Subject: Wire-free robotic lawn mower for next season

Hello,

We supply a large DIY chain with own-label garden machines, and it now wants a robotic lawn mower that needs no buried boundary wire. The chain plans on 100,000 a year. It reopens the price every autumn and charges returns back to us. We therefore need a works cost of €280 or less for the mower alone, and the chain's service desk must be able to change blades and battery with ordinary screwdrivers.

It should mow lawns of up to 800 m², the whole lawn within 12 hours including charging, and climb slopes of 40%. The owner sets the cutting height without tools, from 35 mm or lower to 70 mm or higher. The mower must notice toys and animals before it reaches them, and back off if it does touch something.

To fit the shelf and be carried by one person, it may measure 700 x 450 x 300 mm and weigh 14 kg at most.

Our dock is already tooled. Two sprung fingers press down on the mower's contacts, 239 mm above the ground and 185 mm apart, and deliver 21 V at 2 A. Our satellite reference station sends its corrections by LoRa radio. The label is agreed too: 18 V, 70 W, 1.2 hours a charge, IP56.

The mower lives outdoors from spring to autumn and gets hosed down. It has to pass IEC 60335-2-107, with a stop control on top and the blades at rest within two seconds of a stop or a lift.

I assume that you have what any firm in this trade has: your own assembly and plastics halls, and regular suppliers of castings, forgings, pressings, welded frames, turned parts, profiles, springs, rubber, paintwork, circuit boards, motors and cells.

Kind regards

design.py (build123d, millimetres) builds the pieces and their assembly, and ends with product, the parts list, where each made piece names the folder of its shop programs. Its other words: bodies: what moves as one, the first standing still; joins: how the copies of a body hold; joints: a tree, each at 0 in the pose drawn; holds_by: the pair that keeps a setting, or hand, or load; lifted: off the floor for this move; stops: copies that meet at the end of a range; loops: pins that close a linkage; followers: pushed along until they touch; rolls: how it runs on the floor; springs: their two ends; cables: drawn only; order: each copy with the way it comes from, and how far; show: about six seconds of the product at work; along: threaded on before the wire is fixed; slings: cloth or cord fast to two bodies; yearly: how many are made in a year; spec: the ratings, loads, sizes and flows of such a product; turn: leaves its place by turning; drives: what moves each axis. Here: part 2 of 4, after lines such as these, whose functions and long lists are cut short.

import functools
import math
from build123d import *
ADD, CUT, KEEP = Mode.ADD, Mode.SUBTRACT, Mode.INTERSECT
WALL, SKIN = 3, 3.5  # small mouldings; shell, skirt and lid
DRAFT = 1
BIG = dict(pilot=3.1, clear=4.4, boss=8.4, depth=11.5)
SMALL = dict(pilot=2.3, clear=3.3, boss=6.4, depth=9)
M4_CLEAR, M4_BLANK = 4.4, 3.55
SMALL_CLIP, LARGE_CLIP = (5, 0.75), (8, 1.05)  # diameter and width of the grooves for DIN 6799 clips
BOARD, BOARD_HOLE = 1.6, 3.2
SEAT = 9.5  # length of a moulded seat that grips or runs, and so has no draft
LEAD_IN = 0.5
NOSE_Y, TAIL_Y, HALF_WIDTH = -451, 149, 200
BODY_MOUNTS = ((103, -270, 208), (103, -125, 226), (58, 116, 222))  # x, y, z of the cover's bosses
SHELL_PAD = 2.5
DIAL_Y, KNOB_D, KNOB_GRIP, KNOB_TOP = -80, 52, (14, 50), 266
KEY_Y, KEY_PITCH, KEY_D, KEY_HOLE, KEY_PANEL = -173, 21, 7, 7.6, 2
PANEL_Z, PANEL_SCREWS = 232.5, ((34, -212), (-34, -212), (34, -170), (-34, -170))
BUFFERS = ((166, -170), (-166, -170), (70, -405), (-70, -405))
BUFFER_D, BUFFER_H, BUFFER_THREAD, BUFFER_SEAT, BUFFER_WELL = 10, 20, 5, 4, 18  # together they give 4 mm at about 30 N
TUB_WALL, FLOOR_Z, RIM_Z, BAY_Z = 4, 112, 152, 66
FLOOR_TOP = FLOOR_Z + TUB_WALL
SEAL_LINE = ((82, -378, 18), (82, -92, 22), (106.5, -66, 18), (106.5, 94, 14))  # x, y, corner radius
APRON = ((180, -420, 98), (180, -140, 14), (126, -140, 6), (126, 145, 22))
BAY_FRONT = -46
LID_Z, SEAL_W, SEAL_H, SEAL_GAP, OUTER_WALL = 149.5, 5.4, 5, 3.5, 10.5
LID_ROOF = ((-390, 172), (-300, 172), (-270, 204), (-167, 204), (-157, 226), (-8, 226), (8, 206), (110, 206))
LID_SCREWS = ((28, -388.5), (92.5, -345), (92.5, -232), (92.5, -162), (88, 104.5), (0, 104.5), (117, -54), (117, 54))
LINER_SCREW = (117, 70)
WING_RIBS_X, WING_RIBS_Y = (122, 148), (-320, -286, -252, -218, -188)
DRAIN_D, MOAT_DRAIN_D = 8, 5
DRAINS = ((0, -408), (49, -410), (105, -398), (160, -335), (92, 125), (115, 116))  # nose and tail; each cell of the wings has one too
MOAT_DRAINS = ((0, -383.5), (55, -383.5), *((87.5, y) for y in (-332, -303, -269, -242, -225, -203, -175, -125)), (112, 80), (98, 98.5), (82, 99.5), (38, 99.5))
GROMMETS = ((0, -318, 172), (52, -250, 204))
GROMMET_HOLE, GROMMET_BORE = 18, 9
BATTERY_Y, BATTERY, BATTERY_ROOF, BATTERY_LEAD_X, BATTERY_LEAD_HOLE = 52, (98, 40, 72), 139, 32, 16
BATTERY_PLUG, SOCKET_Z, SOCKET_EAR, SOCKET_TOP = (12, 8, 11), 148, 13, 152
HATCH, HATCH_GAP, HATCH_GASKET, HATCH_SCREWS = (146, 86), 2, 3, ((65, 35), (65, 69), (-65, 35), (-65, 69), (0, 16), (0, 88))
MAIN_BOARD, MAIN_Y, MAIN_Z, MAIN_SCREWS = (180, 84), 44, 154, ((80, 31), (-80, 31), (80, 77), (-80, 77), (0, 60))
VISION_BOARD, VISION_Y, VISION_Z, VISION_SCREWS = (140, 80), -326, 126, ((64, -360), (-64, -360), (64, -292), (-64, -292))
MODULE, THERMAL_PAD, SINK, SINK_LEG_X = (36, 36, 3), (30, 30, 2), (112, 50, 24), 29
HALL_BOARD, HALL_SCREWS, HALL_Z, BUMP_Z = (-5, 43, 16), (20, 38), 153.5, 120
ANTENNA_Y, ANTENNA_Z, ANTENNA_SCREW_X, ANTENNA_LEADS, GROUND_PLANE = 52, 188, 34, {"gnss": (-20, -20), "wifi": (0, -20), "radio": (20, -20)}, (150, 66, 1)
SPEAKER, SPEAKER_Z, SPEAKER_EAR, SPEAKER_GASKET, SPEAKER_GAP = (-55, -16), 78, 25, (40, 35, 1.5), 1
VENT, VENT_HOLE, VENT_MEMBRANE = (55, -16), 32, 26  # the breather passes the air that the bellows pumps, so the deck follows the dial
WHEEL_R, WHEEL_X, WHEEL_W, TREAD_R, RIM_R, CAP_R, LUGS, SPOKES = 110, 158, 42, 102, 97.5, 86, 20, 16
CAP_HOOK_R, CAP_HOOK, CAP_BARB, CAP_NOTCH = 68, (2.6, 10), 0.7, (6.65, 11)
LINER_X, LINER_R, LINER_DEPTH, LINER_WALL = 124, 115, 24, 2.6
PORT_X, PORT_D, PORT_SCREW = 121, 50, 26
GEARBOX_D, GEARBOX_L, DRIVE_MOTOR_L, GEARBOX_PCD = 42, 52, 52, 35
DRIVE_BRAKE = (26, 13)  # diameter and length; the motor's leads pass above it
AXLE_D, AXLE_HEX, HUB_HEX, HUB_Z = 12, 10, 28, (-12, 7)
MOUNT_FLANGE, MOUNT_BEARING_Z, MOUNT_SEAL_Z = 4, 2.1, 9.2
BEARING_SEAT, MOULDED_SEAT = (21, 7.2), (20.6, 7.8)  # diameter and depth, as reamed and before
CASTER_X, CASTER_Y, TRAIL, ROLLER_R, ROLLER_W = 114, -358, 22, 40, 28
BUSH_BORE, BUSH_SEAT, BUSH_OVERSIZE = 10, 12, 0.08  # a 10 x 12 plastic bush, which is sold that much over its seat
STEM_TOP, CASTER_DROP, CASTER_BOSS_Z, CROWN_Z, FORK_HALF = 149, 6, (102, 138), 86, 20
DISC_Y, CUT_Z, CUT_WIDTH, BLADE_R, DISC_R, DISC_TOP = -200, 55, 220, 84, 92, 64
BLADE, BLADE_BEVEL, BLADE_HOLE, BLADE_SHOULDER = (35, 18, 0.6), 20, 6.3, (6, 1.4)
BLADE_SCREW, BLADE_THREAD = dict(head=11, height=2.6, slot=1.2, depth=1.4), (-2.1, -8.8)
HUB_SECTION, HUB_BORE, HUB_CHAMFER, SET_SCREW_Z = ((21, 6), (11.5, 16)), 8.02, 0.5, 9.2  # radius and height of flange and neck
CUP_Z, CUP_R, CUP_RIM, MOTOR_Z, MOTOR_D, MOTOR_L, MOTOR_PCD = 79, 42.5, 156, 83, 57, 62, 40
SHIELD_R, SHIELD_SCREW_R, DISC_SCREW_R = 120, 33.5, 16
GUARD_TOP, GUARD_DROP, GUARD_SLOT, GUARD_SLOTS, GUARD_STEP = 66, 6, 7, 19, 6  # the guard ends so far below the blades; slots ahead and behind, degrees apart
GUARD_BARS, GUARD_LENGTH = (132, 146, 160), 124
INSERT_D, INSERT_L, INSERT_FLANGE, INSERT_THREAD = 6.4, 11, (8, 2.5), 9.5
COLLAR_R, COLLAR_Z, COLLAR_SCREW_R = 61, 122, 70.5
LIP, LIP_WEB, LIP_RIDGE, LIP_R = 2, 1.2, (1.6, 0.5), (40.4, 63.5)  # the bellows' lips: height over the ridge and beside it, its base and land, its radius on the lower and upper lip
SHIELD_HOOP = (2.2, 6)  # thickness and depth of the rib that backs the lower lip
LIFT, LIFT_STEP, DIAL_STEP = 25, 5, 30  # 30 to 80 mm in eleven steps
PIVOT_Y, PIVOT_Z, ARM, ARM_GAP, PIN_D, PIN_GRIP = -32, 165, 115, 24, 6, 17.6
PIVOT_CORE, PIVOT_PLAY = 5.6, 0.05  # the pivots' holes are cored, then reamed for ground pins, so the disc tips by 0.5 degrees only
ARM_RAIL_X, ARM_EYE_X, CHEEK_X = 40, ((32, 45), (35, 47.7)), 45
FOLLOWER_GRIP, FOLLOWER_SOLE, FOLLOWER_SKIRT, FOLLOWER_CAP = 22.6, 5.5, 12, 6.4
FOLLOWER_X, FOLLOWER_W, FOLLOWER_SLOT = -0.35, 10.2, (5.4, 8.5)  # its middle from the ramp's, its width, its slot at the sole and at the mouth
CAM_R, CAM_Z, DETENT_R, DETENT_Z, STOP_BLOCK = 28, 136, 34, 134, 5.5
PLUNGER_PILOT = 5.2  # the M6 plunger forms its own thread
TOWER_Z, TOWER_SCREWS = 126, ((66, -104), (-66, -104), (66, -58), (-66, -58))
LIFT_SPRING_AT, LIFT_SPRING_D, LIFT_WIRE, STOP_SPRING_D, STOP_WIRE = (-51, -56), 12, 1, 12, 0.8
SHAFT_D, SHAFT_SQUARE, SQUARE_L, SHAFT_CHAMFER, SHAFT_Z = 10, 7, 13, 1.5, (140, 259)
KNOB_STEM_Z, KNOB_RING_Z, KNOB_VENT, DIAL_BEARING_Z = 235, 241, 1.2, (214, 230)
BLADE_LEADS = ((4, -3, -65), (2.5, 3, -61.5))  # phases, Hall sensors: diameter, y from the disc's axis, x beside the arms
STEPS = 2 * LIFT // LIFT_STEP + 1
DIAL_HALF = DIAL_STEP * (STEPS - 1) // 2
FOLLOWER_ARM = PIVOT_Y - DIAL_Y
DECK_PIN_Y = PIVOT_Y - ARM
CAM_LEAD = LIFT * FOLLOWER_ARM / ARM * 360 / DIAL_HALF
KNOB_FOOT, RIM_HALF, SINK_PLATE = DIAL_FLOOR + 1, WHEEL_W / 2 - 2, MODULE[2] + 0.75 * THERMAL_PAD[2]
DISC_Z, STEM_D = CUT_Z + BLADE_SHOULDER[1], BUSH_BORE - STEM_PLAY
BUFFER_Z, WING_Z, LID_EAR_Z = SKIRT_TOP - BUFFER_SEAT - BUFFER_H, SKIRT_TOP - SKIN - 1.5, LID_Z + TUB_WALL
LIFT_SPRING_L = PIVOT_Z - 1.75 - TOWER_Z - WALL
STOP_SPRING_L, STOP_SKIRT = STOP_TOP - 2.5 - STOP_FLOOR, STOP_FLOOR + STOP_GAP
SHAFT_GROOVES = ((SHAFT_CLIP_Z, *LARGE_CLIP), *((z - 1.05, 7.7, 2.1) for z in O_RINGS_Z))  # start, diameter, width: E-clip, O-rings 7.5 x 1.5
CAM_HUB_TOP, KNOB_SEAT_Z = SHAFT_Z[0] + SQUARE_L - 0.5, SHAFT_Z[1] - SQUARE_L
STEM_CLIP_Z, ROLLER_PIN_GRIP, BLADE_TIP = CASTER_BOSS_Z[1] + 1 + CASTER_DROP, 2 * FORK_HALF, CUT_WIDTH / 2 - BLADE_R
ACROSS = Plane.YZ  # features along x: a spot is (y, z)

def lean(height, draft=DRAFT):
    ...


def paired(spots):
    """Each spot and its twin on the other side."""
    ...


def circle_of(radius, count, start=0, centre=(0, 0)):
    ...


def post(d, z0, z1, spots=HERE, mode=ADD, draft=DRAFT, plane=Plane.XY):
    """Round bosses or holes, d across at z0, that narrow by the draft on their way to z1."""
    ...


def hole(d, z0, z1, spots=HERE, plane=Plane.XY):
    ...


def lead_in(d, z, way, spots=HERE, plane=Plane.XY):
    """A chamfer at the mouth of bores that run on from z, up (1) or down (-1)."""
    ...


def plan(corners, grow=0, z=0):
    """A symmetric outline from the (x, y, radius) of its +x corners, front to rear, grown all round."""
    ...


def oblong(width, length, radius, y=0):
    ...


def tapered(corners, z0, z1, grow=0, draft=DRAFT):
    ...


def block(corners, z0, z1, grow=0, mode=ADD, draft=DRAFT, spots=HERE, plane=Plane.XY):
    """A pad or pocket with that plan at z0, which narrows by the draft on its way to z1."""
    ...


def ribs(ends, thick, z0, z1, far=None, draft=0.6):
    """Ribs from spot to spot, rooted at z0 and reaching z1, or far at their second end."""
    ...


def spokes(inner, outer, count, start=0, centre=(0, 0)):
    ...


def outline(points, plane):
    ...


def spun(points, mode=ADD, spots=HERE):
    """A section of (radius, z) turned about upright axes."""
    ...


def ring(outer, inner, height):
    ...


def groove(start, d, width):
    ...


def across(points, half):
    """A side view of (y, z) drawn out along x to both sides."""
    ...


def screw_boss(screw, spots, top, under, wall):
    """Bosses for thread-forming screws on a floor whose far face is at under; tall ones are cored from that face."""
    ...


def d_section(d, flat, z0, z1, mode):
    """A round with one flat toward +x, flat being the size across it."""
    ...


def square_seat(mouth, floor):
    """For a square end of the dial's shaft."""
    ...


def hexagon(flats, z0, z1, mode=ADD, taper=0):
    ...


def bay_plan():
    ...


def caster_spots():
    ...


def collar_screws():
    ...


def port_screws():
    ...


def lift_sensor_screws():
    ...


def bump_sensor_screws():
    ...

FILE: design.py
def liner_screws():
    return paired([(LINER_SCREW[0], s * LINER_SCREW[1]) for s in (-1, 1)])


def wing_drains():
    """The middle of each cell between the wings' ribs."""
    xs, ys = (SEAL_LINE[0][0] + OUTER_WALL, *WING_RIBS_X, APRON[0][0] - 4), (*WING_RIBS_Y, -146)
    cells = [((x0 + x1) / 2, (y0 + y1) / 2) for x0, x1 in zip(xs, xs[1:]) for y0, y1 in zip(ys, ys[1:])]
    return [cell for cell in cells if all(math.dist(cell, other[:2]) > BUFFER_WELL for other in (*BUFFERS, *BODY_MOUNTS))]


def speaker_screws():
    return circle_of(SPEAKER_EAR, 2, 0, SPEAKER)


def socket_screws():
    return circle_of(SOCKET_EAR, 2, 90, (BATTERY_LEAD_X, BATTERY_Y))


def to_wall(spot, start, gap):
    """Ends of a tie from a spot beside the sealing wall to that wall."""
    line, point = plan(SEAL_LINE), Vector(*spot)
    foot = line.closest_points(point)[0]
    way = (foot - point).normalized()
    return tuple(point + way * start)[:2], tuple(foot - way * gap)[:2]


def port_bore(side):
    with BuildPart() as bore:
        post(PORT_D + 0.7, side * PORT_X, side * (SEAL_LINE[-1][0] - 6), [(0, WHEEL_R)], draft=0.6, plane=ACROSS)
    return bore.part


@functools.cache
def make_tub():
    disc, wall_x = [(0, DISC_Y)], SEAL_LINE[-1][0]
    pocket = oblong(BATTERY[0] + 6, BATTERY[1] + 6, 5, BATTERY_Y)
    with BuildPart() as rim:  # low round the wings, where it props the skirt against a push from above; high round the tail
        block(APRON, FLOOR_Z, RIM_Z)
        block(APRON, FLOOR_TOP, RIM_Z, -4.1, CUT, -0.5)
        add(across([(NOSE_Y, WING_Z), (-146, WING_Z), (-143, FLOOR_TOP), (78, FLOOR_TOP), (90, RIM_Z + 1), (NOSE_Y, RIM_Z + 1)], HALF_WIDTH), mode=CUT)
        block(oblong(40, 80, 1), FLOOR_Z - 1, FLOOR_TOP + 1, mode=CUT, draft=0, spots=paired([(wall_x + 20.5, 0)]))
    with BuildPart() as outer:  # a second wall through the lid's bosses keeps spray off the seal
        block(SEAL_LINE, FLOOR_Z + 1, LID_Z - 2, OUTER_WALL + 1.5, draft=0.6)
        block(SEAL_LINE, FLOOR_Z + 1, LID_Z - 2, OUTER_WALL - 1.5, CUT, -0.6)
        block(oblong(2 * PORT_X + 20, 2 * PORT_SCREW + 34, 1), LID_Z, FLOOR_Z, mode=CUT)
    with BuildPart() as tub:
        add([rim.part, outer.part])
        block(SEAL_LINE, FLOOR_Z + 1, RIM_Z, 2, draft=0.7)
        block(bay_plan(), FLOOR_Z + 1, BAY_Z, 1.5, draft=1.5)
        block(SEAL_LINE, FLOOR_TOP, RIM_Z, -2, CUT, -0.7)
        block(bay_plan(), FLOOR_TOP, BAY_Z + TUB_WALL, -2.3, CUT, 1.5)
        # battery pocket, open to the lawn
        block(pocket, BAY_Z + 1, BATTERY_ROOF + WALL, WALL)
        block(pocket, BAY_Z, BATTERY_ROOF, mode=CUT)
        guides = [((x, BATTERY_Y + s * (BATTERY[1] / 2 + 0.2)), (x, BATTERY_Y + s * (BATTERY[1] / 2 + 4))) for x in (-30, 30) for s in (1, -1)]
        guides += [((s * (BATTERY[0] / 2 + 0.2), BATTERY_Y), (s * (BATTERY[0] / 2 + 4), BATTERY_Y)) for s in (1, -1)]
        ribs(guides, 2.4, BATTERY_ROOF + 1, BAY_Z + 20)
        hole(BATTERY_LEAD_HOLE, BATTERY_ROOF, BATTERY_ROOF + WALL, [(BATTERY_LEAD_X, BATTERY_Y)])
        screw_boss(SMALL, socket_screws(), SOCKET_Z, BATTERY_ROOF, WALL)
        # collar round the cutter opening
        spun([(COLLAR_R - 1, FLOOR_Z + 1), (COLLAR_R + 16, FLOOR_Z + 1), (COLLAR_R + 15.6, COLLAR_Z), (COLLAR_R - 1, COLLAR_Z)], spots=disc)
        post(2 * COLLAR_R + 0.6, FLOOR_Z, COLLAR_Z, disc, CUT)
        spun([(COLLAR_R + 3.2, FLOOR_Z), (COLLAR_R + 13.2, FLOOR_Z), (COLLAR_R + 12.9, COLLAR_Z - WALL), (COLLAR_R + 3.4, COLLAR_Z - WALL)], CUT, disc)
        post(BIG["boss"], COLLAR_Z - 1, COLLAR_Z - BIG["depth"] - 2, collar_screws())
        post(BIG["pilot"] + 0.1, COLLAR_Z, COLLAR_Z - BIG["depth"], collar_screws(), CUT, 0.5)
        # ports for the drive units
        for side in (1, -1):
            post(PORT_D + 8, side * PORT_X, side * (wall_x - 0.5), [(0, WHEEL_R)], draft=-DRAFT, plane=ACROSS)
            post(BIG["boss"], side * PORT_X, side * (wall_x - 0.5), port_screws(), draft=-DRAFT, plane=ACROSS)
            add(port_bore(side), mode=CUT)
            post(BIG["pilot"] + 0.1, side * PORT_X, side * (PORT_X - 13.5), port_screws(), CUT, 0.5, ACROSS)
        # caster bosses
        low, high = CASTER_BOSS_Z
        post(19, FLOOR_Z, high, caster_spots())
        post(19, FLOOR_Z, low, caster_spots())
        ribs([rib for spot in caster_spots() for rib in spokes(8, 26, 4, 45, spot)], 2.4, FLOOR_Z + 1, high - 4, FLOOR_TOP + 1)
        hole(BUSH_SEAT, low, low + SEAT, caster_spots())
        hole(BUSH_SEAT, high - SEAT, high, caster_spots())
        post(11.2, low + SEAT, high - SEAT, caster_spots(), CUT, -0.6)
        for mouth, way in ((low, 1), (high, -1)):
            lead_in(BUSH_SEAT, mouth, way, caster_spots())
        # ribs under the wings' load, wells for the rubber posts, holes for the driver and the hand
        ribs([((s * 83, y), (s * 177.5, y)) for s in (1, -1) for y in WING_RIBS_Y], 2.4, FLOOR_Z + 1, 140, 120)
        ribs([((s * x, -330), (s * x, -146)) for s in (1, -1) for x in WING_RIBS_X], 2.4, FLOOR_Z + 1, 124)
        ribs([((x, SEAL_LINE[-1][1] + 1), (x, APRON[-1][1] - 3)) for x in (-108, -76, 76, 108)], 2.6, FLOOR_Z + 1, 146)
        ribs([((x, SEAL_LINE[0][1] + 1), (x, DISC_Y - 75)) for x in (-14, 14)] + [((-81, y), (81, y)) for y in (VISION_SCREWS[0][1], VISION_Y, VISION_SCREWS[-1][1])], 2.4, FLOOR_Z + 1, VISION_Z - 4)
        ribs([((x, BAY_FRONT + 1), (x, BATTERY_Y - 25)) for x in (-24, 24)] + [((-105, 16), (105, 16))], 2.4, BAY_Z + 1, BAY_Z + 18)
        post(BUFFER_WELL + 7, FLOOR_Z, BUFFER_Z - BUFFER_SEAT, BUFFERS)
        post(BUFFER_WELL, BUFFER_Z, FLOOR_TOP, BUFFERS, CUT, -2)
        hole(M4_CLEAR, BUFFER_Z - BUFFER_SEAT, BUFFER_Z, BUFFERS)
        post(14, FLOOR_Z, FLOOR_TOP, [(x, y) for x, y, _ in paired(BODY_MOUNTS)], CUT, -DRAFT)
        block(oblong(84, 24, 10, 127), FLOOR_Z, FLOOR_TOP, mode=CUT, draft=-DRAFT)
        # every tray, cell and well outside the sealing wall drains to the lawn
        post(DRAIN_D, FLOOR_Z, FLOOR_TOP, paired([*DRAINS, *wing_drains()]), CUT, -DRAFT)
        post(MOAT_DRAIN_D, FLOOR_Z, FLOOR_TOP, paired(MOAT_DRAINS), CUT, -DRAFT)
        hole(3.4, BUFFER_Z - BUFFER_SEAT, BUFFER_Z, [spot for at in BUFFERS for spot in circle_of((BUFFER_D + BUFFER_WELL) / 4, 2, 90, at)])
        # screw bosses
        ribs([to_wall(spot, 3.6, 0.5) for spot in paired(LID_SCREWS)], 2.4, FLOOR_Z + 1, LID_Z - 2)
        screw_boss(BIG, paired(LID_SCREWS), LID_Z, FLOOR_Z, TUB_WALL)
        screw_boss(BIG, liner_screws(), LID_EAR_Z, FLOOR_Z, TUB_WALL)
        screw_boss(BIG, TOWER_SCREWS, TOWER_Z, FLOOR_Z, TUB_WALL)
        post(BIG["boss"] + 0.4, BAY_Z + 1, BAY_Z + BIG["depth"] + 3.5, HATCH_SCREWS)
        post(BIG["pilot"] + 0.1, BAY_Z, BAY_Z + BIG["depth"] + 1.5, HATCH_SCREWS, CUT, 0.5)
        screw_boss(dict(SMALL, boss=9), MAIN_SCREWS[:4], MAIN_Z, BAY_Z, TUB_WALL)
        screw_boss(SMALL, MAIN_SCREWS[4:], MAIN_Z, BATTERY_ROOF, WALL)
        screw_boss(SMALL, VISION_SCREWS, VISION_Z, FLOOR_Z, TUB_WALL)
        screw_boss(SMALL, lift_sensor_screws(), HALL_Z, FLOOR_Z, TUB_WALL)
        screw_boss(SMALL, bump_sensor_screws(), BUMP_Z, FLOOR_Z, TUB_WALL)
        # loudspeaker seat with its grille, and the breather
        floor, seat, (outside, inside, _) = BAY_Z + TUB_WALL, SPEAKER_Z - SPEAKER_GAP, SPEAKER_GASKET
        spun([(inside / 2 - 0.2, floor - 1), (outside / 2 + 0.2, floor - 1), (outside / 2, seat), (inside / 2, seat)], spots=[SPEAKER])
        screw_boss(SMALL, speaker_screws(), SPEAKER_Z, BAY_Z, TUB_WALL)
        post(VENT_HOLE, floor, BAY_Z, [VENT], CUT)
        post(3, floor, BAY_Z, [SPEAKER, *circle_of(6.5, 6, 0, SPEAKER), *circle_of(13, 12, 0, SPEAKER)], CUT)
    return tub.part


def roof_line(inset):
    """The lid's side view, that far under its skin."""
    points = [Vector(*p) for p in LID_ROOF]
    downs = [Vector(t.Y, -t.X) for t in ((b - a).normalized() for a, b in zip(points, points[1:]))]
    moved = [p + (a + b) * inset / (1 + a.dot(b)) for p, a, b in zip(points, downs[:1] + downs, downs + downs[-1:])]
    return across([*((p.X, p.Y) for p in moved), (LID_ROOF[-1][0], LID_Z - 5), (LID_ROOF[0][0], LID_Z - 5)], 130)


@functools.cache
def make_lid():
    slot, top = SEAL_W / 2 - 0.2, max(z for _, z in LID_ROOF)
    mounts = [(x, y) for x, y, _ in paired(BODY_MOUNTS)]
    with BuildPart() as channel:
        block(SEAL_LINE, LID_Z, RIM_Z + SEAL_GAP, slot, draft=2)
        block(SEAL_LINE, LID_Z, RIM_Z + SEAL_GAP, -slot, CUT, -2)
    with BuildPart() as lid:
        block(SEAL_LINE, LID_Z, top + 1, 0.6 - slot, draft=1.5)
        add(roof_line(0), mode=KEEP)
        block(SEAL_LINE, LID_Z, RIM_Z + SEAL_GAP + SKIN, slot + 2.8, draft=2)
        for spots, size in ((paired(LID_SCREWS), 12), (mounts, 24)):  # ears
            for spot in spots:
                (x0, y0), (x1, y1) = to_wall(spot, -size / 2, 0)
                with Locations(Location(((x0 + x1) / 2, (y0 + y1) / 2), math.degrees(math.atan2(y1 - y0, x1 - x0)))):
                    block(oblong(math.hypot(x1 - x0, y1 - y0), size, size / 2 - 2), LID_Z, LID_EAR_Z)
        for x, y, z in BODY_MOUNTS:  # hollow posts that carry shell and top cover
            post(16, z - SHELL_PAD, LID_Z + 1, paired([(x, y)]), draft=-DRAFT)
            ribs([to_wall(spot, 7, -3.5) for spot in paired([(x, y)])], 2.2, LID_Z + 1, 196)
            post(11, z - SHELL_PAD - WALL, LID_Z, paired([(x, y)]), CUT, -DRAFT)
        add([tapered(SEAL_LINE, LID_Z, top, 0.6 - slot - TUB_WALL, 1.5) & roof_line(SKIN), channel.part], mode=CUT)
        hole(BIG["clear"], LID_Z, top, [*paired(LID_SCREWS), *mounts])
        post(16.4, top - 1, DIAL_BEARING_Z[0], [(0, DIAL_Y)])
        post(16.4, top - 1, DIAL_BEARING_Z[1], [(0, DIAL_Y)])
        hole(SHAFT_D + 0.2, *DIAL_BEARING_Z, [(0, DIAL_Y)])
        post(SHAFT_D + 1.2, DIAL_BEARING_Z[0], DIAL_BEARING_Z[0] + 1.5, [(0, DIAL_Y)], CUT, 20)  # lead-in for the O-ring
        for x, y, z in GROMMETS:
            hole(GROMMET_HOLE, z - SKIN, z, [(x, y)])
        screw_boss(SMALL, paired([(ANTENNA_SCREW_X, ANTENNA_Y)]), ANTENNA_Z, LID_ROOF[-1][1], SKIN)
    return lid.part


def make_lid_seal():
    """Closed-cell sponge, as moulded. It is wider than the lid's channel, which holds it; the tub's rim presses 30% of its height."""
    with BuildPart() as seal:
        block(SEAL_LINE, 0, SEAL_H, SEAL_W / 2, draft=0)
        block(SEAL_LINE, 0, SEAL_H, -SEAL_W / 2, CUT, 0)
    return seal.part


def make_battery_hatch():
    """z = 0 is the face that carries gasket and battery."""
    screws = [(x, y - BATTERY_Y) for x, y in HATCH_SCREWS]
    with BuildPart() as hatch:
        block(oblong(*HATCH, 8), 0, -7)
        block(oblong(*HATCH, 8), -WALL, -7, -2.4, CUT, -DRAFT)
        ribs([((x, 1.5 - HATCH[1] / 2), (x, HATCH[1] / 2 - 1.5)) for x in (-48, -16, 16, 48)], 1.8, -1, -6.5)
        ribs([((1.5 - HATCH[0] / 2, y), (HATCH[0] / 2 - 1.5, y)) for y in (-27, 0, 27)], 1.8, -1, -6.8)  # under the gasket's long sides and the pack
        post(9, 0, HATCH_GAP, screws)
        hole(BIG["clear"], -WALL, HATCH_GAP, screws)
    return hatch.part


def hatch_gasket_outlines():
    return oblong(BATTERY[0] + 20, BATTERY[1] + 20, 10), oblong(BATTERY[0] + 7, BATTERY[1] + 7, 5)


def make_hatch_gasket():
    outer, inner = hatch_gasket_outlines()
    with BuildPart() as gasket:
        block(outer, 0, HATCH_GASKET, draft=0)
        block(inner, 0, HATCH_GASKET, mode=CUT, draft=0)
    return gasket.part


def make_speaker_gasket():
    return ring(*SPEAKER_GASKET)


BATTERY_PAD = (oblong(56, 30, 3), 4)


def make_battery_pad():
    with BuildPart() as pad:
        block(BATTERY_PAD[0], 0, BATTERY_PAD[1], draft=0)
    return pad.part


def ground_plane_outline():
    return oblong(*GROUND_PLANE[:2], 8)


def ground_plane_holes():
    """Diameter and spot: the antenna's screws and its leads."""
    return [*((SMALL["clear"], spot) for spot in paired([(ANTENNA_SCREW_X, 0)])), *((8, spot) for spot in ANTENNA_LEADS.values())]


def make_ground_plane():
    """It backs the satellite antenna and screens it from the motor bridges."""
    with BuildPart() as plate:
        block(ground_plane_outline(), 0, GROUND_PLANE[2], draft=0)
        for d, spot in ground_plane_holes():
            hole(d, 0, GROUND_PLANE[2], [spot])
    return plate.part


def make_heat_sink():
    """z = 0 is the top of the board."""
    length, width, height = SINK
    plate, legs = SINK_PLATE, paired([(SINK_LEG_X, 0)])
    with BuildPart() as sink:
        block(oblong(length, width, 4), plate, plate + WALL, draft=3)
        ribs([((2 - length / 2, y), (length / 2 - 2, y)) for y in (-21, -14, -7, 7, 14, 21)], 3.4, plate + 1, height, draft=2)
        post(7.6, plate + 1, 0, legs, draft=3)
        post(7.6, plate + 1, 11.5, legs, draft=3)
        post(2.7, 0, SMALL["depth"], legs, CUT, 1.5)
    return sink.part


# ---------------------------------------------------------------- drive wheels; z points outward
def make_drive_mount(reamed=True):
    """z = 0 lies on the tub's port and on the gearbox's face."""
    corners, flange, (seat, deep) = [(y, z - WHEEL_R) for y, z in port_screws()], MOUNT_FLANGE, BEARING_SEAT
    with BuildPart() as mount:
        block(oblong(2 * PORT_SCREW + 17, 2 * PORT_SCREW + 17, 8), 0, flange + 4)
        block(oblong(2 * PORT_SCREW + 17, 2 * PORT_SCREW + 17, 8), flange, flange + 4, -2.4, CUT, -DRAFT)
        post(PORT_D + 0.3, 0, -12, draft=0.6)
        post(GEARBOX_D + 0.3, 0, -12, mode=CUT, draft=-0.6)
        chamfer(mount.edges().group_by(Axis.Z)[0], LEAD_IN)
        post(27.6, flange, MOUNT_SEAL_Z + 7.4)
        ribs(spokes(12.5, PORT_SCREW + 7, 4), 2.6, flange - 1, 14, flange + 3.5)
        hole(MOULDED_SEAT[0], 0, MOULDED_SEAT[1])
        if reamed:
            hole(seat, 0, deep)  # seat of the 6801 bearing and of the gearbox's pilot
        hole(18.6, 0, MOUNT_SEAL_Z)
        hole(21.8, MOUNT_SEAL_Z, MOUNT_SEAL_Z + 8)  # grips the rubber case of the 12 x 22 x 7 lip seal
        lead_in(seat, 0, 1)
        lead_in(21.8, MOUNT_SEAL_Z + 7.4, -1)
        spun([(25.5, 0), (28.4, 0), (28.3, 1.5), (25.6, 1.5)], CUT)  # groove for the 52 x 2 O-ring
        post(BIG["clear"], flange, 0, [*corners, *circle_of(GEARBOX_PCD / 2, 4, 45)], CUT, 0.6)
    return mount.part


def make_arch_liner():
    """Its origin lies on the axle, y points up; its slotted feet are screwed to two bosses of the tub."""
    sill, (screw_x, screw_y) = LID_EAR_Z - WHEEL_R, LINER_SCREW
    feet, reach, less = paired([(screw_y, 0)]), screw_x - LINER_X, lean(LINER_DEPTH)
    with BuildPart() as liner:
        spun([(0, 0), (LINER_R + WALL, 0), (LINER_R + WALL - less, LINER_DEPTH), (LINER_R + less, LINER_DEPTH), (LINER_R, LINER_WALL), (0, LINER_WALL)])
        block(oblong(300, 100, 1, sill + 50), 0, LINER_DEPTH, mode=KEEP)
        block(oblong(14, LINER_WALL, 0.6, sill + LINER_WALL / 2), 0, reach - 4.5, draft=0.5, spots=feet)
        block(oblong(BIG["clear"], 12, 1.5, reach + BIG["clear"] / 2 - 6), -sill + 1, -sill - 4, mode=CUT, draft=0, spots=feet, plane=Plane.XZ)
    return liner.part


def make_wheel_hub():
    with BuildPart() as hub:
        hexagon(HUB_HEX, *HUB_Z)
        fillet(hub.edges().filter_by(Axis.Z), 1.5)
        hexagon(AXLE_HEX + 0.15, *HUB_Z, CUT)
    return hub.part


@functools.cache
def make_wheel_rim():
    side, web = RIM_HALF, HUB_Z[1]
    with BuildPart() as rim:
        spun([(AXLE_D / 2 + 0.1, web), (AXLE_D / 2 + 0.1, web + SKIN), (CAP_R - 4, web + SKIN), (CAP_R - 3.8, side), (RIM_R - 0.4, side), (RIM_R, -side), (RIM_R - 3.3, -side),
              (RIM_R - 4, side - SKIN), (CAP_R - 0.4, side - SKIN), (CAP_R - 0.6, web)])
        hexagon(HUB_HEX + 8, web, HUB_Z[0], taper=1)
        ribs(spokes(HUB_HEX / 2 + 2.6, RIM_R - 2, SPOKES, 180 / SPOKES), 2.6, web + 1, HUB_Z[0], -side + 3)
        ribs(spokes(CAP_R - 2, RIM_R - 2, SPOKES, 180 / SPOKES), 2.8, side - 2, web)
        for r in (48, 76):  # hoops
            spun([(r - 1.4, web + 1), (r + 1.4, web + 1), (r + 1.1, HUB_Z[0] + 2), (r - 1.1, HUB_Z[0] + 2)])
        add(make_wheel_hub(), mode=CUT)
        hole(2 * AXLE_HEX, web, HUB_Z[0])
        with PolarLocations(CAP_HOOK_R - 1.5, 4):  # windows for the cap's hooks
            add(tapered(oblong(3.1, CAP_HOOK[1] + 0.3, 0.3), web, web + SKIN, draft=-2), mode=CUT)
    return rim.part


@functools.cache
def make_tyre():
    half, side = WHEEL_W / 2, RIM_HALF

    def lug(z, tip, root_width):
        return Wire.make_polygon([(TREAD_R - 2, -root_width / 2, z), (tip, 2.4 - root_width / 2, z), (tip, root_width / 2 - 2.4, z), (TREAD_R - 2, root_width / 2, z)])

    with BuildPart() as tyre:
        spun([(RIM_R - 3, -side), (RIM_R - 3, -half), (TREAD_R - 0.6, -half), (TREAD_R, 0), (TREAD_R - 0.6, half), (CAP_R + 0.5, half), (CAP_R + 0.5, side), (RIM_R - 0.4, side), (RIM_R, -side)])
        for way, start in ((1, 0), (-1, 180 / LUGS)):  # two staggered rows
            with PolarLocations(0, LUGS, start):
                add(Solid.make_loft([lug(0, WHEEL_R, 9.4), lug(way * (half - 0.6), WHEEL_R - 1.5, 8.4)], ruled=True))
    return tyre.part


def make_wheel_cap():
    seat, dish, apex, edge, deep = RIM_HALF, CAP_R - 8, 30, 23.5, 3
    (thick, width), (low, high), r = CAP_HOOK, CAP_NOTCH, CAP_HOOK_R
    with BuildPart() as hook:
        block(oblong(thick + 0.5, width, 0.6), edge - 0.5, low - 3, draft=0.7, spots=[(r + CAP_BARB - thick / 2, 0)])
        for notch in ([(r, low), (r + 2, low), (r + 2, high), (r, high)], [(r + CAP_BARB + 0.1, low - 0.6), (r - 0.6, low - 3.1), (r + 2, low - 3.1)]):
            add(Solid.extrude(outline(notch, Plane.XZ.offset(-width)), (0, -2 * width, 0)), mode=CUT)
    with BuildPart() as cap:
        spun([(0, apex), (14, apex), (dish, edge), (dish + 1, edge + 1.5), (CAP_R - 2, edge + 1.5), (CAP_R - 0.2, edge - 1), (CAP_R, seat),
              (CAP_R - 2.6, seat), (CAP_R - 2.9, edge - 1.5), (dish + 2, edge - 1.2), (dish + 0.5, edge - 2.5), (dish, edge - 2.5), (14, apex - 2.5), (0, apex - 2.5)])
        with PolarLocations(0, 4):
            add(hook.part)
        under = outline([(14, apex - 2), (dish + 1.2, edge - 1.5), (dish + 0.8, edge - deep - 2.2), (14, apex - 2.6)], Plane.XZ)
        facet = outline([(14, apex + 1), (dish - 0.5, edge + 1), (dish - 1.2, edge - deep + 0.2), (18, apex - 0.4)], Plane.XZ)
        for mode, section, width in ((ADD, under, 66), (CUT, facet, 60)):  # three sunken facets
            with PolarLocations(0, 3, -width / 2):
                add(Solid.revolve(section, width, Axis.Z), mode=mode)
    return cap.part


# ---------------------------------------------------------------- casters
def make_caster_fork():
    """Its origin lies on the lawn, under the swivel axis."""
    top = CROWN_Z + SKIN
    with BuildPart() as fork:
        with BuildSketch(ACROSS):
            with BuildLine():
                Polyline((TRAIL - 8, ROLLER_R - 4), (-12.8, CROWN_Z), (-13, top), (TRAIL + 12, top), (TRAIL + 11.8, CROWN_Z), (TRAIL + 9, ROLLER_R + 1))
                ThreePointArc((TRAIL + 9, ROLLER_R + 1), (TRAIL + 1.5, ROLLER_R - 8.8), (TRAIL - 8, ROLLER_R - 4))
            make_face()
        extrude(amount=FORK_HALF + 1, both=True)
        block(oblong(2 * FORK_HALF + 0.8, 120, 1), top, 20, mode=KEEP, draft=0.6)
        block(oblong(2 * FORK_HALF - 8, 120, 1), CROWN_Z, 20, mode=CUT, draft=-0.6)
        post(17.6, top - 1, CASTER_BOSS_Z[0] - 1)
        ribs([((0, 7), (0, TRAIL + 10)), ((7, 0), (FORK_HALF - 1, 0)), ((-7, 0), (1 - FORK_HALF, 0))], 2.6, top - 1, top + 9, top + 0.6)
        hole(STEM_D - 0.1, CROWN_Z, CASTER_BOSS_Z[0])
        lead_in(STEM_D - 0.1, CROWN_Z, 1)
        hole(PIN_D + 0.2, -FORK_HALF - 1, FORK_HALF + 1, [(TRAIL, ROLLER_R)], ACROSS)
    return fork.part


def make_caster_roller():
    half, hub = ROLLER_W / 2, FORK_HALF - 4
    quarter = [(PIN_D / 2 + 0.15, 0), (PIN_D / 2 + 0.3, hub), (6, hub), (6.3, 1.5), (ROLLER_R - 4.2, 1.5), (ROLLER_R - 4, half),
               (ROLLER_R - 2.4, half), (ROLLER_R - 0.8, half - 3), (ROLLER_R, 0)]
    with BuildPart() as roller:
        spun([*quarter, *((r, -z) for r, z in quarter[-2:0:-1])])
        for way in (1, -1):
            ribs(spokes(5, ROLLER_R - 3, 6), 2, way, way * (half - 3))
    return roller.part


def stem_section():
    """Head and shank."""
    r = STEM_D / 2
    return [(0, CROWN_Z - 3), (7.1, CROWN_Z - 3), (7.5, CROWN_Z - 2.6), (7.5, CROWN_Z)], [(r, CROWN_Z), (r, STEM_TOP - 0.6), (r - 0.6, STEM_TOP), (0, STEM_TOP)]


def make_caster_stem():
    head, shank = stem_section()
    with BuildPart() as stem:
        spun(head + shank)
        groove(STEM_CLIP_Z, *LARGE_CLIP)
    return stem.part


def pin_section(grip, d=PIN_D):
    """Head and shank; z = 0 under the head."""
    r = d / 2
    return [(0, -2), (4.6, -2), (5, -1.6), (5, 0)], [(r, 0), (r, grip + 2.4), (r - 0.6, grip + 3), (0, grip + 3)]


def clevis_pin(grip, d=PIN_D):
    head, shank = pin_section(grip, d)
    with BuildPart() as pin:
        spun(head + shank)
        groove(grip, *SMALL_CLIP)
    return pin.part


def make_roller_pin():
    return clevis_pin(ROLLER_PIN_GRIP)


def make_pivot_pin():
    return clevis_pin(PIN_GRIP, PIN_D - PIVOT_PLAY)


def make_follower_pin():
    return clevis_pin(FOLLOWER_GRIP)


# ---------------------------------------------------------------- height adjustment
def make_lift_tower(bore=PIN_D):
    top, cheek_top, dial = TOWER_Z + WALL, PIVOT_Z + ARM_GAP + 8, [(0, DIAL_Y)]
    block_x = -DETENT_R - 0.3
    with BuildPart() as tower:
        block(oblong(148, 98, 8, -67), TOWER_Z, top)
        ribs([((s * (CHEEK_X + 2.25), PIVOT_Y - 12), (s * (CHEEK_X + 2.25), PIVOT_Y + 12.5)) for s in (1, -1)], 4.5, top - 1, cheek_top, draft=0.55)
        ribs([((-CHEEK_X - 2, PIVOT_Y + 10.5), (CHEEK_X + 2, PIVOT_Y + 10.5))], 3.6, top - 1, cheek_top - 3)
        ribs([((s * (CHEEK_X + 3), PIVOT_Y + 10.5), (s * 70, PIVOT_Y + 10.5)) for s in (1, -1)], 3, top - 1, cheek_top - 14, top + 1)
        ribs([((s * 56, -112), (s * 56, BAY_FRONT)) for s in (1, -1)] + [((-32, DIAL_Y), (55, DIAL_Y))], 2.2, TOWER_Z + 1, TOWER_Z - 7)
        post(22.6, top - 1, CAM_Z, dial)
        post(22.6, top - 1, TOWER_Z - 7, dial)
        hole(16.4, TOWER_Z - 7, CAM_Z, dial)
        lead_in(16.4, CAM_Z, -1, dial)
        # block for the detent, which is the dial's stop too
        block(oblong(12, 2 * STOP_BLOCK, 0.4, DIAL_Y), top - 1, DETENT_Z + 5.5, draft=0.6, spots=[(block_x - 6, 0)])
        hole(PLUNGER_PILOT, block_x - 13, block_x + 1, [(DIAL_Y, DETENT_Z)], ACROSS)
        post(LIFT_SPRING_D - 3, top - 1, top + 6, [LIFT_SPRING_AT], draft=3)
        jaws = [x + s * (d / 2 + 0.8) for s, (d, _, x) in zip((-1, 1), BLADE_LEADS)]  # they grip the blade motor's leads
        ribs([((x, PIVOT_Y - 17), (x, PIVOT_Y - 8)) for x in jaws], 2.6, top - 1, PIVOT_Z + 6, draft=0.55)
        block(oblong(7.4, 6.4, 1, DIAL_Y), TOWER_Z, top - 0.4, mode=CUT, spots=[(block_x - 6, 0)])
        post(4.4, TOWER_Z, top + 4, [LIFT_SPRING_AT], CUT, 3)
        hole(BIG["clear"], TOWER_Z, top, TOWER_SCREWS)
        hole(bore, -60, 60, [(PIVOT_Y, PIVOT_Z), (PIVOT_Y, PIVOT_Z + ARM_GAP)], ACROSS)
    return tower.part

def make_lift_arm(bore=PIN_D):
    """Its origin lies on the rear pivot's axis. Upper and lower arm are alike."""
    seat = [(LIFT_SPRING_AT[0], LIFT_SPRING_AT[1] - PIVOT_Y)]
    with BuildPart() as arm:
        for way in (1, -1):  # both halves taper from the parting
            block(oblong(2 * ARM_RAIL_X, ARM - 23, 1, 3.5 - ARM / 2), 0, way * 1.75)
            block(oblong(18, 15, 6), 0, way * 1.75, spots=[(seat[0][0] + 1.5, seat[0][1])])
        hole(2 * CAM_R + 12, -2, 2, [(0, -FOLLOWER_ARM)])
        for way in (1, -1):
            ribs([((s * ARM_RAIL_X, 0), (s * ARM_RAIL_X, -ARM)) for s in (1, -1)], 4, 0, way * 5.5, draft=1)
            ribs([((-ARM_RAIL_X, y), (ARM_RAIL_X, y)) for y in (-9, 16 - ARM)], 3, 0, way * 5, draft=1)
        ribs([((-ARM_RAIL_X, seat[0][1] + s * 4.5), (seat[0][0] - 4, seat[0][1] + s * 4.5)) for s in (1, -1)], 2, 1, 5.2, 2.5, 1)
        for (inner, outer), y in zip(ARM_EYE_X, (0, -ARM)):
            for side in (1, -1):
                post(12, side * inner, side * outer, [(y, 0)], draft=0, plane=ACROSS)
        hole(bore, -60, 60, [(0, 0), (-ARM, 0)], ACROSS)
        post(12, CAM_R + 5, CHEEK_X, [(-FOLLOWER_ARM, 0)], draft=0, plane=ACROSS)
        hole(PIN_D + 0.2, CAM_R, CHEEK_X, [(-FOLLOWER_ARM, 0)], ACROSS)
        post(LIFT_SPRING_D - 3.6, -1, -7, seat, draft=8)
        post(4.4, 1.75, -5, seat, CUT, 8)
    return arm.part


def make_height_cam():
    """Its origin lies on the lawn, under the dial. A helical ramp carries the follower; clockwise is higher."""
    top, sweep_half = CAM_Z + WALL, DIAL_HALF + 20
    foot, crest = (PIVOT_Z - FOLLOWER_SOLE + s * CAM_LEAD * sweep_half / 360 for s in (-1, 1))
    with BuildPart() as ramp:
        spun([(CAM_R - 1.95, top - 1), (CAM_R + 1.95, top - 1), (CAM_R + 1.35, crest), (CAM_R - 1.35, crest)])
        helix = Wire([Edge.make_helix(CAM_LEAD, crest - foot, CAM_R, center=(0, 0, foot))])
        above = outline([(CAM_R - 4, foot), (CAM_R + 4, foot), (CAM_R + 4, crest + 1), (CAM_R - 4, crest + 1)], Plane.XZ)
        with PolarLocations(0, 1, -sweep_half):
            add(Solid.sweep(above, helix, is_frenet=True), mode=CUT)
            add(Solid.extrude(outline([(-0.8, crest + 1), (-0.4, foot), (1, foot + 0.2), (1, crest + 1)], ACROSS.offset(CAM_R - 4)), (8, 0, 0)), mode=CUT)
    lug = 180 - DIAL_HALF - math.degrees(math.atan(STOP_BLOCK / (DETENT_R + 0.6))) - 0.1
    with BuildPart() as cam:
        spun([(0, top), (DETENT_R, top), (DETENT_R - 0.1, CAM_Z - 6), (DETENT_R - 2.9, CAM_Z - 6), (DETENT_R - 3, CAM_Z), (8.1, CAM_Z), (7.95, CAM_Z - SEAT),
              (5.2, CAM_Z - SEAT), (5, CAM_Z + 1), (0, CAM_Z + 1)])
        with PolarLocations(0, 1, -lug):
            add(Solid.revolve(outline([(DETENT_R - 1, CAM_Z), (DETENT_R + 4, CAM_Z), (DETENT_R + 4, top), (DETENT_R - 1, top)], Plane.XZ), 2 * lug, Axis.Z))
        with PolarLocations(0, STEPS, 180 - DIAL_HALF, DIAL_STEP * STEPS):  # a notch for each height
            add(Solid.make_loft([Wire.make_polygon([(DETENT_R - deep, 0, z), (DETENT_R + 0.5, -1.2 * (deep + 0.5), z), (DETENT_R + 0.5, 1.2 * (deep + 0.5), z)])
                                 for z, deep in ((CAM_Z - 6, 1.3), (CAM_Z - 0.05, 1.2))], ruled=True), mode=CUT)
        add(ramp.part)
        post(15, top - 1, CAM_HUB_TOP)
        ribs(spokes(6.5, CAM_R - 1, 5, 0), 2, top - 1, top + 9, top + 0.6)
        square_seat(CAM_HUB_TOP, SHAFT_Z[0])
    return cam.part


def follower_slot():
    """Its mouth flares, so it finds the ramp again when the deck comes down."""
    slope, (neck, mouth), knee = CAM_LEAD / (2 * math.pi * CAM_R), FOLLOWER_SLOT, -FOLLOWER_SOLE - 1
    cheek = [(mouth / 2, -FOLLOWER_SKIRT), (neck / 2, knee), (neck / 2 - lean(knee), 0)]
    with BuildPart() as slot:
        extrude(outline([(FOLLOWER_X + s * x, z) for s in (1, -1) for x, z in cheek[::s]], Plane.XZ), 10, both=True)
        add(across([*((y, 0.05 - FOLLOWER_SOLE + y * slope) for y in (-12, 12)), (12, -20), (-12, -20)], 5), mode=KEEP)
    return slot.part


def make_cam_follower():
    """It rides astride the ramp, and its cap keeps it upright in the arm when the mower lies on its back.
    Its origin lies on the pin's axis, over the middle of the ramp."""
    with BuildPart() as follower:
        block(oblong(FOLLOWER_W, 12, 1), FOLLOWER_CAP, -FOLLOWER_SKIRT, spots=[(FOLLOWER_X, 0)])
        block(oblong(FOLLOWER_W, 12, 1), FOLLOWER_CAP, FOLLOWER_CAP + 2.2, spots=[(FOLLOWER_X, 0)])
        block(oblong(6.4, 24, 1), FOLLOWER_CAP, FOLLOWER_CAP + 2.2, spots=[(5.8, 0)])  # it passes outside the ramp's crest
        block(oblong(5, 7.6, 1), FOLLOWER_CAP + 2.2, FOLLOWER_CAP - 1, mode=CUT, spots=[(FOLLOWER_X, 0)])
        add(follower_slot(), mode=CUT)
        hole(PIN_D + 0.2, -6, 6, plane=ACROSS)
    return follower.part


def make_dial_shaft():
    r, c, (low, high) = SHAFT_D / 2, SHAFT_CHAMFER, SHAFT_Z
    with BuildPart() as shaft:
        spun([(0, low), (r - c, low), (r, low + c), (r, high - c), (r - c, high), (0, high)])
        for sizes in SHAFT_GROOVES:
            groove(*sizes)
        with Locations((0, 0, low + SQUARE_L / 2), (0, 0, high - SQUARE_L / 2)), PolarLocations((SHAFT_SQUARE + SHAFT_D) / 2, 4):
            Box(SHAFT_D, SHAFT_D, SQUARE_L, mode=CUT)
    return shaft.part


# ---------------------------------------------------------------- cutting deck; origins lie on the lawn under the disc's axis
def make_motor_cup(bore=PIN_D):
    pin_y, top, lug_x = DECK_PIN_Y - DISC_Y, CUP_RIM + WALL, ARM_EYE_X[1][0] - 2.4
    screws = circle_of(SHIELD_SCREW_R, 4)
    with BuildPart() as lugs:
        ribs([((s * lug_x, 20), (s * lug_x, pin_y + 7.5)) for s in (1, -1)], 4.3, top - 1, PIVOT_Z + ARM_GAP + 7, draft=0.55)
        add(across([(28, top - 1), (pin_y + 10, top - 1), (pin_y + 10, 200), (pin_y - 4, 200)], 50), mode=KEEP)
    with BuildPart() as cup:
        spun([(0, CUP_Z), (CUP_R - 4.5, CUP_Z), (CUP_R - 4.4, CUP_Z + 1.5), (CUP_R, CUP_Z + 1.5), (CUP_R + lean(CUP_RIM - CUP_Z), CUP_RIM), (CUP_R + 4.5, CUP_RIM), (CUP_R + 4.4, top), (0, top)])
        block(oblong(2 * lug_x + 4.5, pin_y - 12, 2, pin_y / 2 + 14), CUP_RIM, top)
        add(lugs.part)
        ribs([((-lug_x, pin_y - 9.5), (lug_x, pin_y - 9.5))], 3, top - 1, top + 16)
        ribs([((s * 20, 37), (s * 20, pin_y + 5)) for s in (1, -1)], 2.4, CUP_RIM + 1, CUP_RIM - 11, CUP_RIM - 0.5)
        post(2 * (CUP_R - WALL), MOTOR_Z, top, mode=CUT, draft=-DRAFT)
        spun([(23.5, MOTOR_Z), (26.4, MOTOR_Z), (26.3, MOTOR_Z - 1.5), (23.6, MOTOR_Z - 1.5)], CUT)  # groove for the 48 x 2 O-ring
        teeth = [y + s * (d / 2 + 0.8) for d, y, _ in BLADE_LEADS for s in (-1, 1)]  # a comb grips the motor's leads
        ribs([((-CUP_R - 3.4, y), (1.2 - CUP_R, y)) for y in teeth], 2, top - 1, PIVOT_Z + 4)
        post(BIG["boss"] + 0.2, MOTOR_Z - 1, CUP_Z + BIG["depth"] + 2.5, screws)
        ribs(spokes(SHIELD_SCREW_R + 3, CUP_R - 2, 4), 2.4, MOTOR_Z - 1, MOTOR_Z + 9)
        post(BIG["pilot"] + 0.1, CUP_Z, CUP_Z + BIG["depth"] + 0.5, screws, CUT, 0.5)
        post(30, CUP_Z + 1, CUP_Z - 3)  # with the hub, a labyrinth
        hole(25.2, CUP_Z - 3, MOTOR_Z)
        lead_in(25.2, MOTOR_Z, -1)
        hole(M4_CLEAR, CUP_Z, MOTOR_Z, circle_of(MOTOR_PCD / 2, 4, 45))
        hole(bore, -50, 50, [(pin_y, PIVOT_Z), (pin_y, PIVOT_Z + ARM_GAP)], ACROSS)
    return cup.part


def lip_ridge(r, z):
    """The sealing ridge of a lip that lies at z. Only the ridge is squeezed, so the clamp stays flat between its screws."""
    base, land = LIP_RIDGE
    return [(r - base / 2, z + LIP_WEB), (r - land / 2, z + LIP), (r + land / 2, z + LIP), (r + base / 2, z + LIP_WEB)]


def bellows_lines():
    """Inner and outer line of the bellows' section, each from the lower lip up."""
    pitch = (COLLAR_Z - CUP_Z) / 7
    folds = [(47 + 10 * (k % 2), CUP_Z + 2 + k * pitch + land) for k in range(8) for land in ((-0.6, 0.6) if 0 < k < 7 else (0,))]
    inner = [(CUP_R - 4.2, CUP_Z), (CUP_R - 4.2, CUP_Z + LIP_WEB), *lip_ridge(LIP_R[0], CUP_Z), (CUP_R + 1, CUP_Z + LIP_WEB), *folds[:-1],
             (folds[-1][0], COLLAR_Z + LIP_WEB), *lip_ridge(LIP_R[1], COLLAR_Z), (COLLAR_R + 5, COLLAR_Z + LIP_WEB)]
    outer = [(folds[0][0] + 0.4, CUP_Z), (folds[0][0] + 2, CUP_Z + 2), *((r + 2, z) for r, z in folds[1:-1]), (folds[-1][0], COLLAR_Z), (COLLAR_R + 5, COLLAR_Z)]
    return inner, outer


def make_bellows():
    inner, outer = bellows_lines()
    with BuildPart() as bellows:
        spun([*inner, *outer[::-1]])
    return bellows.part


def make_bellows_ring():
    with BuildPart() as ring:
        spun([(COLLAR_R - 3, 1.5), (COLLAR_R + 5.4, 1.5), (COLLAR_R + 5.5, 0), (COLLAR_R + 15, 0), (COLLAR_R + 14.9, 4), (COLLAR_R - 2.9, 4)])
        post(BIG["clear"], 0, 4, circle_of(COLLAR_SCREW_R, 6), CUT, -0.6)
    return ring.part


def make_blade_shield():
    """Its rim reaches below blades and screws all round. Grass passes a comb ahead and behind, which no finger passes; bars keep a foot off at the sides."""
    edge, top, half, tip = CUT_Z - GUARD_DROP, GUARD_TOP, GUARD_LENGTH / 2, GUARD_BARS[-1] + WALL / 2
    less = lean(top - edge, 0.6)
    with BuildPart() as slot:
        block(oblong(12, GUARD_SLOT, 0.5), edge, top - 1, draft=2, spots=[(SHIELD_R - 2, 0)])
    with BuildPart() as wings:
        block(oblong(2 * tip + 1, GUARD_LENGTH + 1, 4), top, top + WALL)
        ribs([((s * x, -half + 2), (s * x, half - 2)) for s in (1, -1) for x in GUARD_BARS], WALL, top + 1, edge)
        ribs([((s * 90, y), (s * (tip - 2), y)) for s in (1, -1) for y in (-40, 0, 40)], 2, top + 1, CUP_Z - 3, top + WALL + 0.6)
        hole(2 * SHIELD_R - 5, edge, top + WALL + 1)
        hole(2 * SHIELD_R - 12, top, CUP_Z)
    with BuildPart() as shield:
        spun([(26, CUP_Z), (60, CUP_Z), (SHIELD_R - 5, CUP_Z - 6), (SHIELD_R - 0.4, CUP_Z - 10), (SHIELD_R, top), (SHIELD_R - less, edge), (SHIELD_R - WALL - 0.2 + less, edge),
              (SHIELD_R - WALL - 0.2, top), (SHIELD_R - WALL - 0.4, CUP_Z - 11.3), (SHIELD_R - 6.2, CUP_Z - 6 - WALL + 0.1), (60, CUP_Z - WALL), (26, CUP_Z - WALL)])
        ribs(spokes(66, SHIELD_R - 7, 12, 15), 1.8, CUP_Z - 7, CUP_Z - 0.2, CUP_Z - 2)
        add(wings.part)
        spun([(0, edge), (SHIELD_R - 8, edge), (SHIELD_R - 8, CUP_Z - 8.7), (60, CUP_Z - WALL), (0, CUP_Z - WALL)], CUT)
        (thick, deep), r, under = SHIELD_HOOP, LIP_R[0], CUP_Z - WALL
        spun([(r - thick / 2, under), (r + thick / 2, under), (r + thick / 2 - lean(deep), under - deep), (r - thick / 2 + lean(deep), under - deep)])
        for middle in (-90, 90):
            with PolarLocations(0, GUARD_SLOTS, middle - GUARD_STEP * (GUARD_SLOTS - 1) / 2, GUARD_STEP * GUARD_SLOTS):
                add(slot.part, mode=CUT)
        hole(BIG["clear"], CUP_Z - WALL, CUP_Z, circle_of(SHIELD_SCREW_R, 4))
    return shield.part


def make_disc_hub():
    """z = 0 is the face that carries the disc."""
    ((flange, thick), (neck, length)), r, c = HUB_SECTION, HUB_BORE / 2, HUB_CHAMFER
    with BuildPart() as hub:
        spun([(r, 0), (flange, 0), (flange, thick - c), (flange - c, thick), (neck, thick), (neck, length - c), (neck - c, length), (r, length)])
        hole(4, 0, thick, circle_of(DISC_SCREW_R, 3, 60))
        hole(4, 0, neck + 1, [(0, SET_SCREW_Z)], ACROSS)
    return hub.part


def make_cutting_disc():
    pivots, flange = circle_of(BLADE_R, 3), HUB_SECTION[0][0]
    with BuildPart() as disc:
        spun([(2.2, DISC_TOP - WALL), (27, DISC_TOP - WALL), (72, DISC_Z), (DISC_R, DISC_Z), (DISC_R - 0.15, DISC_Z + 7), (DISC_R - 2.3, DISC_Z + 7),
              (DISC_R - 2.5, DISC_Z + WALL), (72, DISC_Z + WALL), (27, DISC_TOP), (flange + 2.3, DISC_TOP), (flange + 2.2, DISC_TOP + 2), (flange + 0.2, DISC_TOP + 2),
              (flange + 0.1, DISC_TOP), (2.2, DISC_TOP)])
        with BuildPart(mode=Mode.PRIVATE) as fins:
            ribs(spokes(flange + 2, DISC_R - 1.5, 6), 2, DISC_Z, DISC_TOP + 1.5, DISC_Z + 6.5)
            spun([(0, DISC_Z - 1), (DISC_R, DISC_Z - 1), (DISC_R, DISC_Z + 1), (72, DISC_Z + 1), (27, DISC_TOP - 2), (0, DISC_TOP - 2)], CUT)
        add(fins.part)
        # each blade hangs on an insert that is pressed in from above: its hexagon flange keeps it from turning and from pulling through
        post(13.4, DISC_Z + 1, DISC_Z + INSERT_L, pivots)
        hole(INSERT_D - 0.06, DISC_Z, DISC_Z + INSERT_L, pivots)
        with BuildPart(mode=Mode.PRIVATE) as pocket:
            hexagon(INSERT_FLANGE[0] + 0.1, DISC_Z + INSERT_L - INSERT_FLANGE[1], DISC_Z + INSERT_L)
        with PolarLocations(BLADE_R, 3):
            add(pocket.part, mode=CUT)
        hole(M4_CLEAR, DISC_TOP - WALL, DISC_TOP, circle_of(DISC_SCREW_R, 3, 60))
    return disc.part


def blade_outline():
    return oblong(*BLADE[:2], 0.5)


def make_blade():
    """Its origin is the middle of its hole; it points to +x."""
    length, width, thick = BLADE
    run = thick / math.tan(math.radians(BLADE_BEVEL))
    with BuildPart() as blade:
        block(blade_outline(), 0, thick, draft=0, spots=[(BLADE_TIP - length / 2, 0)])
        add(across([(-width / 2, 0), (width / 2, 0), (width / 2 - run, thick), (run - width / 2, thick)], length), mode=KEEP)
        hole(BLADE_HOLE, 0, thick)
    return blade.part


def blade_screw_section():
    """Head and shoulder; z = 0 is the face under the head, which carries the blade."""
    head, height, (shoulder, step) = BLADE_SCREW["head"] / 2, BLADE_SCREW["height"], BLADE_SHOULDER
    return [(0, height), (head - 1.5, height), (head, 1), (head, 0)], [(shoulder / 2, 0), (shoulder / 2, -step), (M4_BLANK / 2, -step)]


def make_blade_screw():
    (head, shoulder), (start, tip), height = blade_screw_section(), BLADE_THREAD, BLADE_SCREW["height"]
    with BuildPart() as screw:
        spun([*head, *shoulder, (M4_BLANK / 2, start), (2, start), (2, tip), (0, tip)])
        with Locations((0, 0, height)):
            Box(2 * BLADE_SCREW["head"], BLADE_SCREW["slot"], 2 * BLADE_SCREW["depth"], mode=CUT)
    return screw.part

# ---------------------------------------------------------------- circuit boards, bare
def board(corners, screws, windows=()):
    with BuildPart() as bare:
        block(corners, 0, BOARD, draft=0)
        hole(BOARD_HOLE, 0, BOARD, screws)
        for d, spot in windows:
            hole(d, 0, BOARD, [spot])
    return bare.part


MAIN_LAYOUT = (oblong(*MAIN_BOARD, 3), [(x, y - MAIN_Y) for x, y in MAIN_SCREWS], [(BATTERY_LEAD_HOLE, (BATTERY_LEAD_X, BATTERY_Y - MAIN_Y))])
VISION_LAYOUT = (oblong(*VISION_BOARD, 3), [(x, y - VISION_Y) for x, y in VISION_SCREWS] + paired([(SINK_LEG_X, 0)]))
PANEL_LAYOUT = (oblong(80, 55, 2, -18.5), [(x, y - KEY_Y) for x, y in PANEL_SCREWS])
HALL_LAYOUT = (oblong(HALL_BOARD[2], HALL_BOARD[1] - HALL_BOARD[0], 2, sum(HALL_BOARD[:2]) / 2), [(0, y) for y in HALL_SCREWS])

# middles of the sockets, on their boards
BRIDGES = {"left": 50, "blade": 0, "right": -50}
MAIN_SOCKETS = {**{name: (x, -35.5) for name, x in BRIDGES.items()}, **{f"{name} hall": (x + 19, -37) for name, x in BRIDGES.items()},
                "battery": (62, 8), "thermistor": (62, 17), "charge": (83, -26), "panel": (83, 16), "link": (-83, 9), "speaker": (-83, -28)}
VISION_SOCKETS = {"link": (-36, 34), "camera": (14, -34), "depth": (-14, -34), "left": (65, -16), "right": (-65, -16), "bump": (44, -34),
                  "gnss": (-64, 8), "radio": (64, 8), "wifi": (29, 29)}
PANEL_SOCKETS, HALL_SOCKET = {"main": (-6, -13), "rain": (22, -13)}, (0, sum(HALL_SCREWS) / 2)
LINK_PINS = ["+5V", "+5V", "GND", "GND", "LINK_TX", "LINK_RX", "LIFT_L", "LIFT_R", "BUMP"]
PANEL_PINS = ["+5V", "GND", "STOP_A", "STOP_B", "SDA", "SCL", "KEY1", "KEY2", "KEY3", "RAIN"]


def make_main_board():
    return board(*MAIN_LAYOUT)


def make_vision_board():
    return board(*VISION_LAYOUT)


def make_panel_board():
    """Its origin lies under the middle key."""
    return board(*PANEL_LAYOUT)


def make_hall_board():
    """Its origin lies under the sensor."""
    return board(*HALL_LAYOUT)


# ---------------------------------------------------------------- springs, as fitted
def make_lift_spring():
    return ring(LIFT_SPRING_D, LIFT_SPRING_D - 2 * LIFT_WIRE, LIFT_SPRING_L)


def make_stop_spring():
    return ring(STOP_SPRING_D, STOP_SPRING_D - 2 * STOP_WIRE, STOP_SPRING_L)


# ---------------------------------------------------------------- bought units
SHAFT_SHOULDER = WHEEL_X + HUB_Z[0] - PORT_X
SHAFT_END = WHEEL_X + HUB_Z[1] + SKIN - PORT_X  # the wheel's washer is clamped on steel, not on the rim


def make_drive_gearbox():
    """z = 0 is its face; the shaft points to +z."""
    r = GEARBOX_D / 2
    with BuildPart() as gearbox:
        spun([(6.1, 2), (10.45, 2), (10.45, 0), (r - 0.5, 0), (r, -0.5), (r, -14), (r - 0.4, -14), (r - 0.4, -14.5), (r, -14.5), (r, -GEARBOX_L), (0, -GEARBOX_L), (0, -16), (6.1, -16)])
        hole(4, -8, 0, circle_of(GEARBOX_PCD / 2, 4, 45))
    return gearbox.part


def make_drive_motor():
    """Its spring-applied brake sits on its rear end."""
    r, end = GEARBOX_D / 2 - 0.1, -GEARBOX_L - DRIVE_MOTOR_L
    brake, rear = DRIVE_BRAKE[0] / 2, end - DRIVE_BRAKE[1]
    with BuildPart() as motor:
        spun([(0, -GEARBOX_L), (r, -GEARBOX_L), (r, end + 10), (r - 0.6, end + 10), (r - 0.6, end + 1), (r - 1.6, end), (brake, end), (brake, rear), (0, rear)])
    return motor.part


def make_drive_shaft():
    with BuildPart() as shaft:
        post(AXLE_D, -16, SHAFT_SHOULDER, draft=0)
        hexagon(AXLE_HEX, SHAFT_SHOULDER, SHAFT_END)
        chamfer(shaft.edges().group_by(Axis.Z)[-1], LEAD_IN)
        hole(5, SHAFT_END - 13, SHAFT_END)
    return shaft.part


def make_blade_motor():
    """z = 0 is its face; the shaft points down."""
    r = MOTOR_D / 2
    with BuildPart() as motor:
        spun([(4.1, -2), (12.5, -2), (12.5, 0), (r, 0), (r, 10), (r - 0.5, 10), (r - 0.5, MOTOR_L - 12), (r, MOTOR_L - 12), (r, MOTOR_L - 2), (r - 2, MOTOR_L), (0, MOTOR_L), (0, 40), (4.1, 40)])
        hole(4, 0, 8, circle_of(MOTOR_PCD / 2, 4, 45))
    return motor.part


def make_blade_motor_shaft():
    end = DISC_TOP - MOTOR_Z
    with BuildPart() as shaft:
        d_section(8, 7.3, end, end + 14, ADD)
        post(8, end + 14, 40, draft=0)
        hole(4, end, end + 7)
    return shaft.part


def make_battery():
    with BuildPart() as pack:
        block(oblong(*BATTERY[:2], 6), 0, BATTERY[2], draft=0)
        chamfer(pack.edges().group_by(Axis.Z)[-1], 2)
        block(oblong(*BATTERY_PLUG[:2], 2), BATTERY[2], BATTERY[2] + BATTERY_PLUG[2], draft=0, spots=[(BATTERY_LEAD_X, 0)])
        chamfer(pack.edges().group_by(Axis.Z)[-1], 1)
    return pack.part
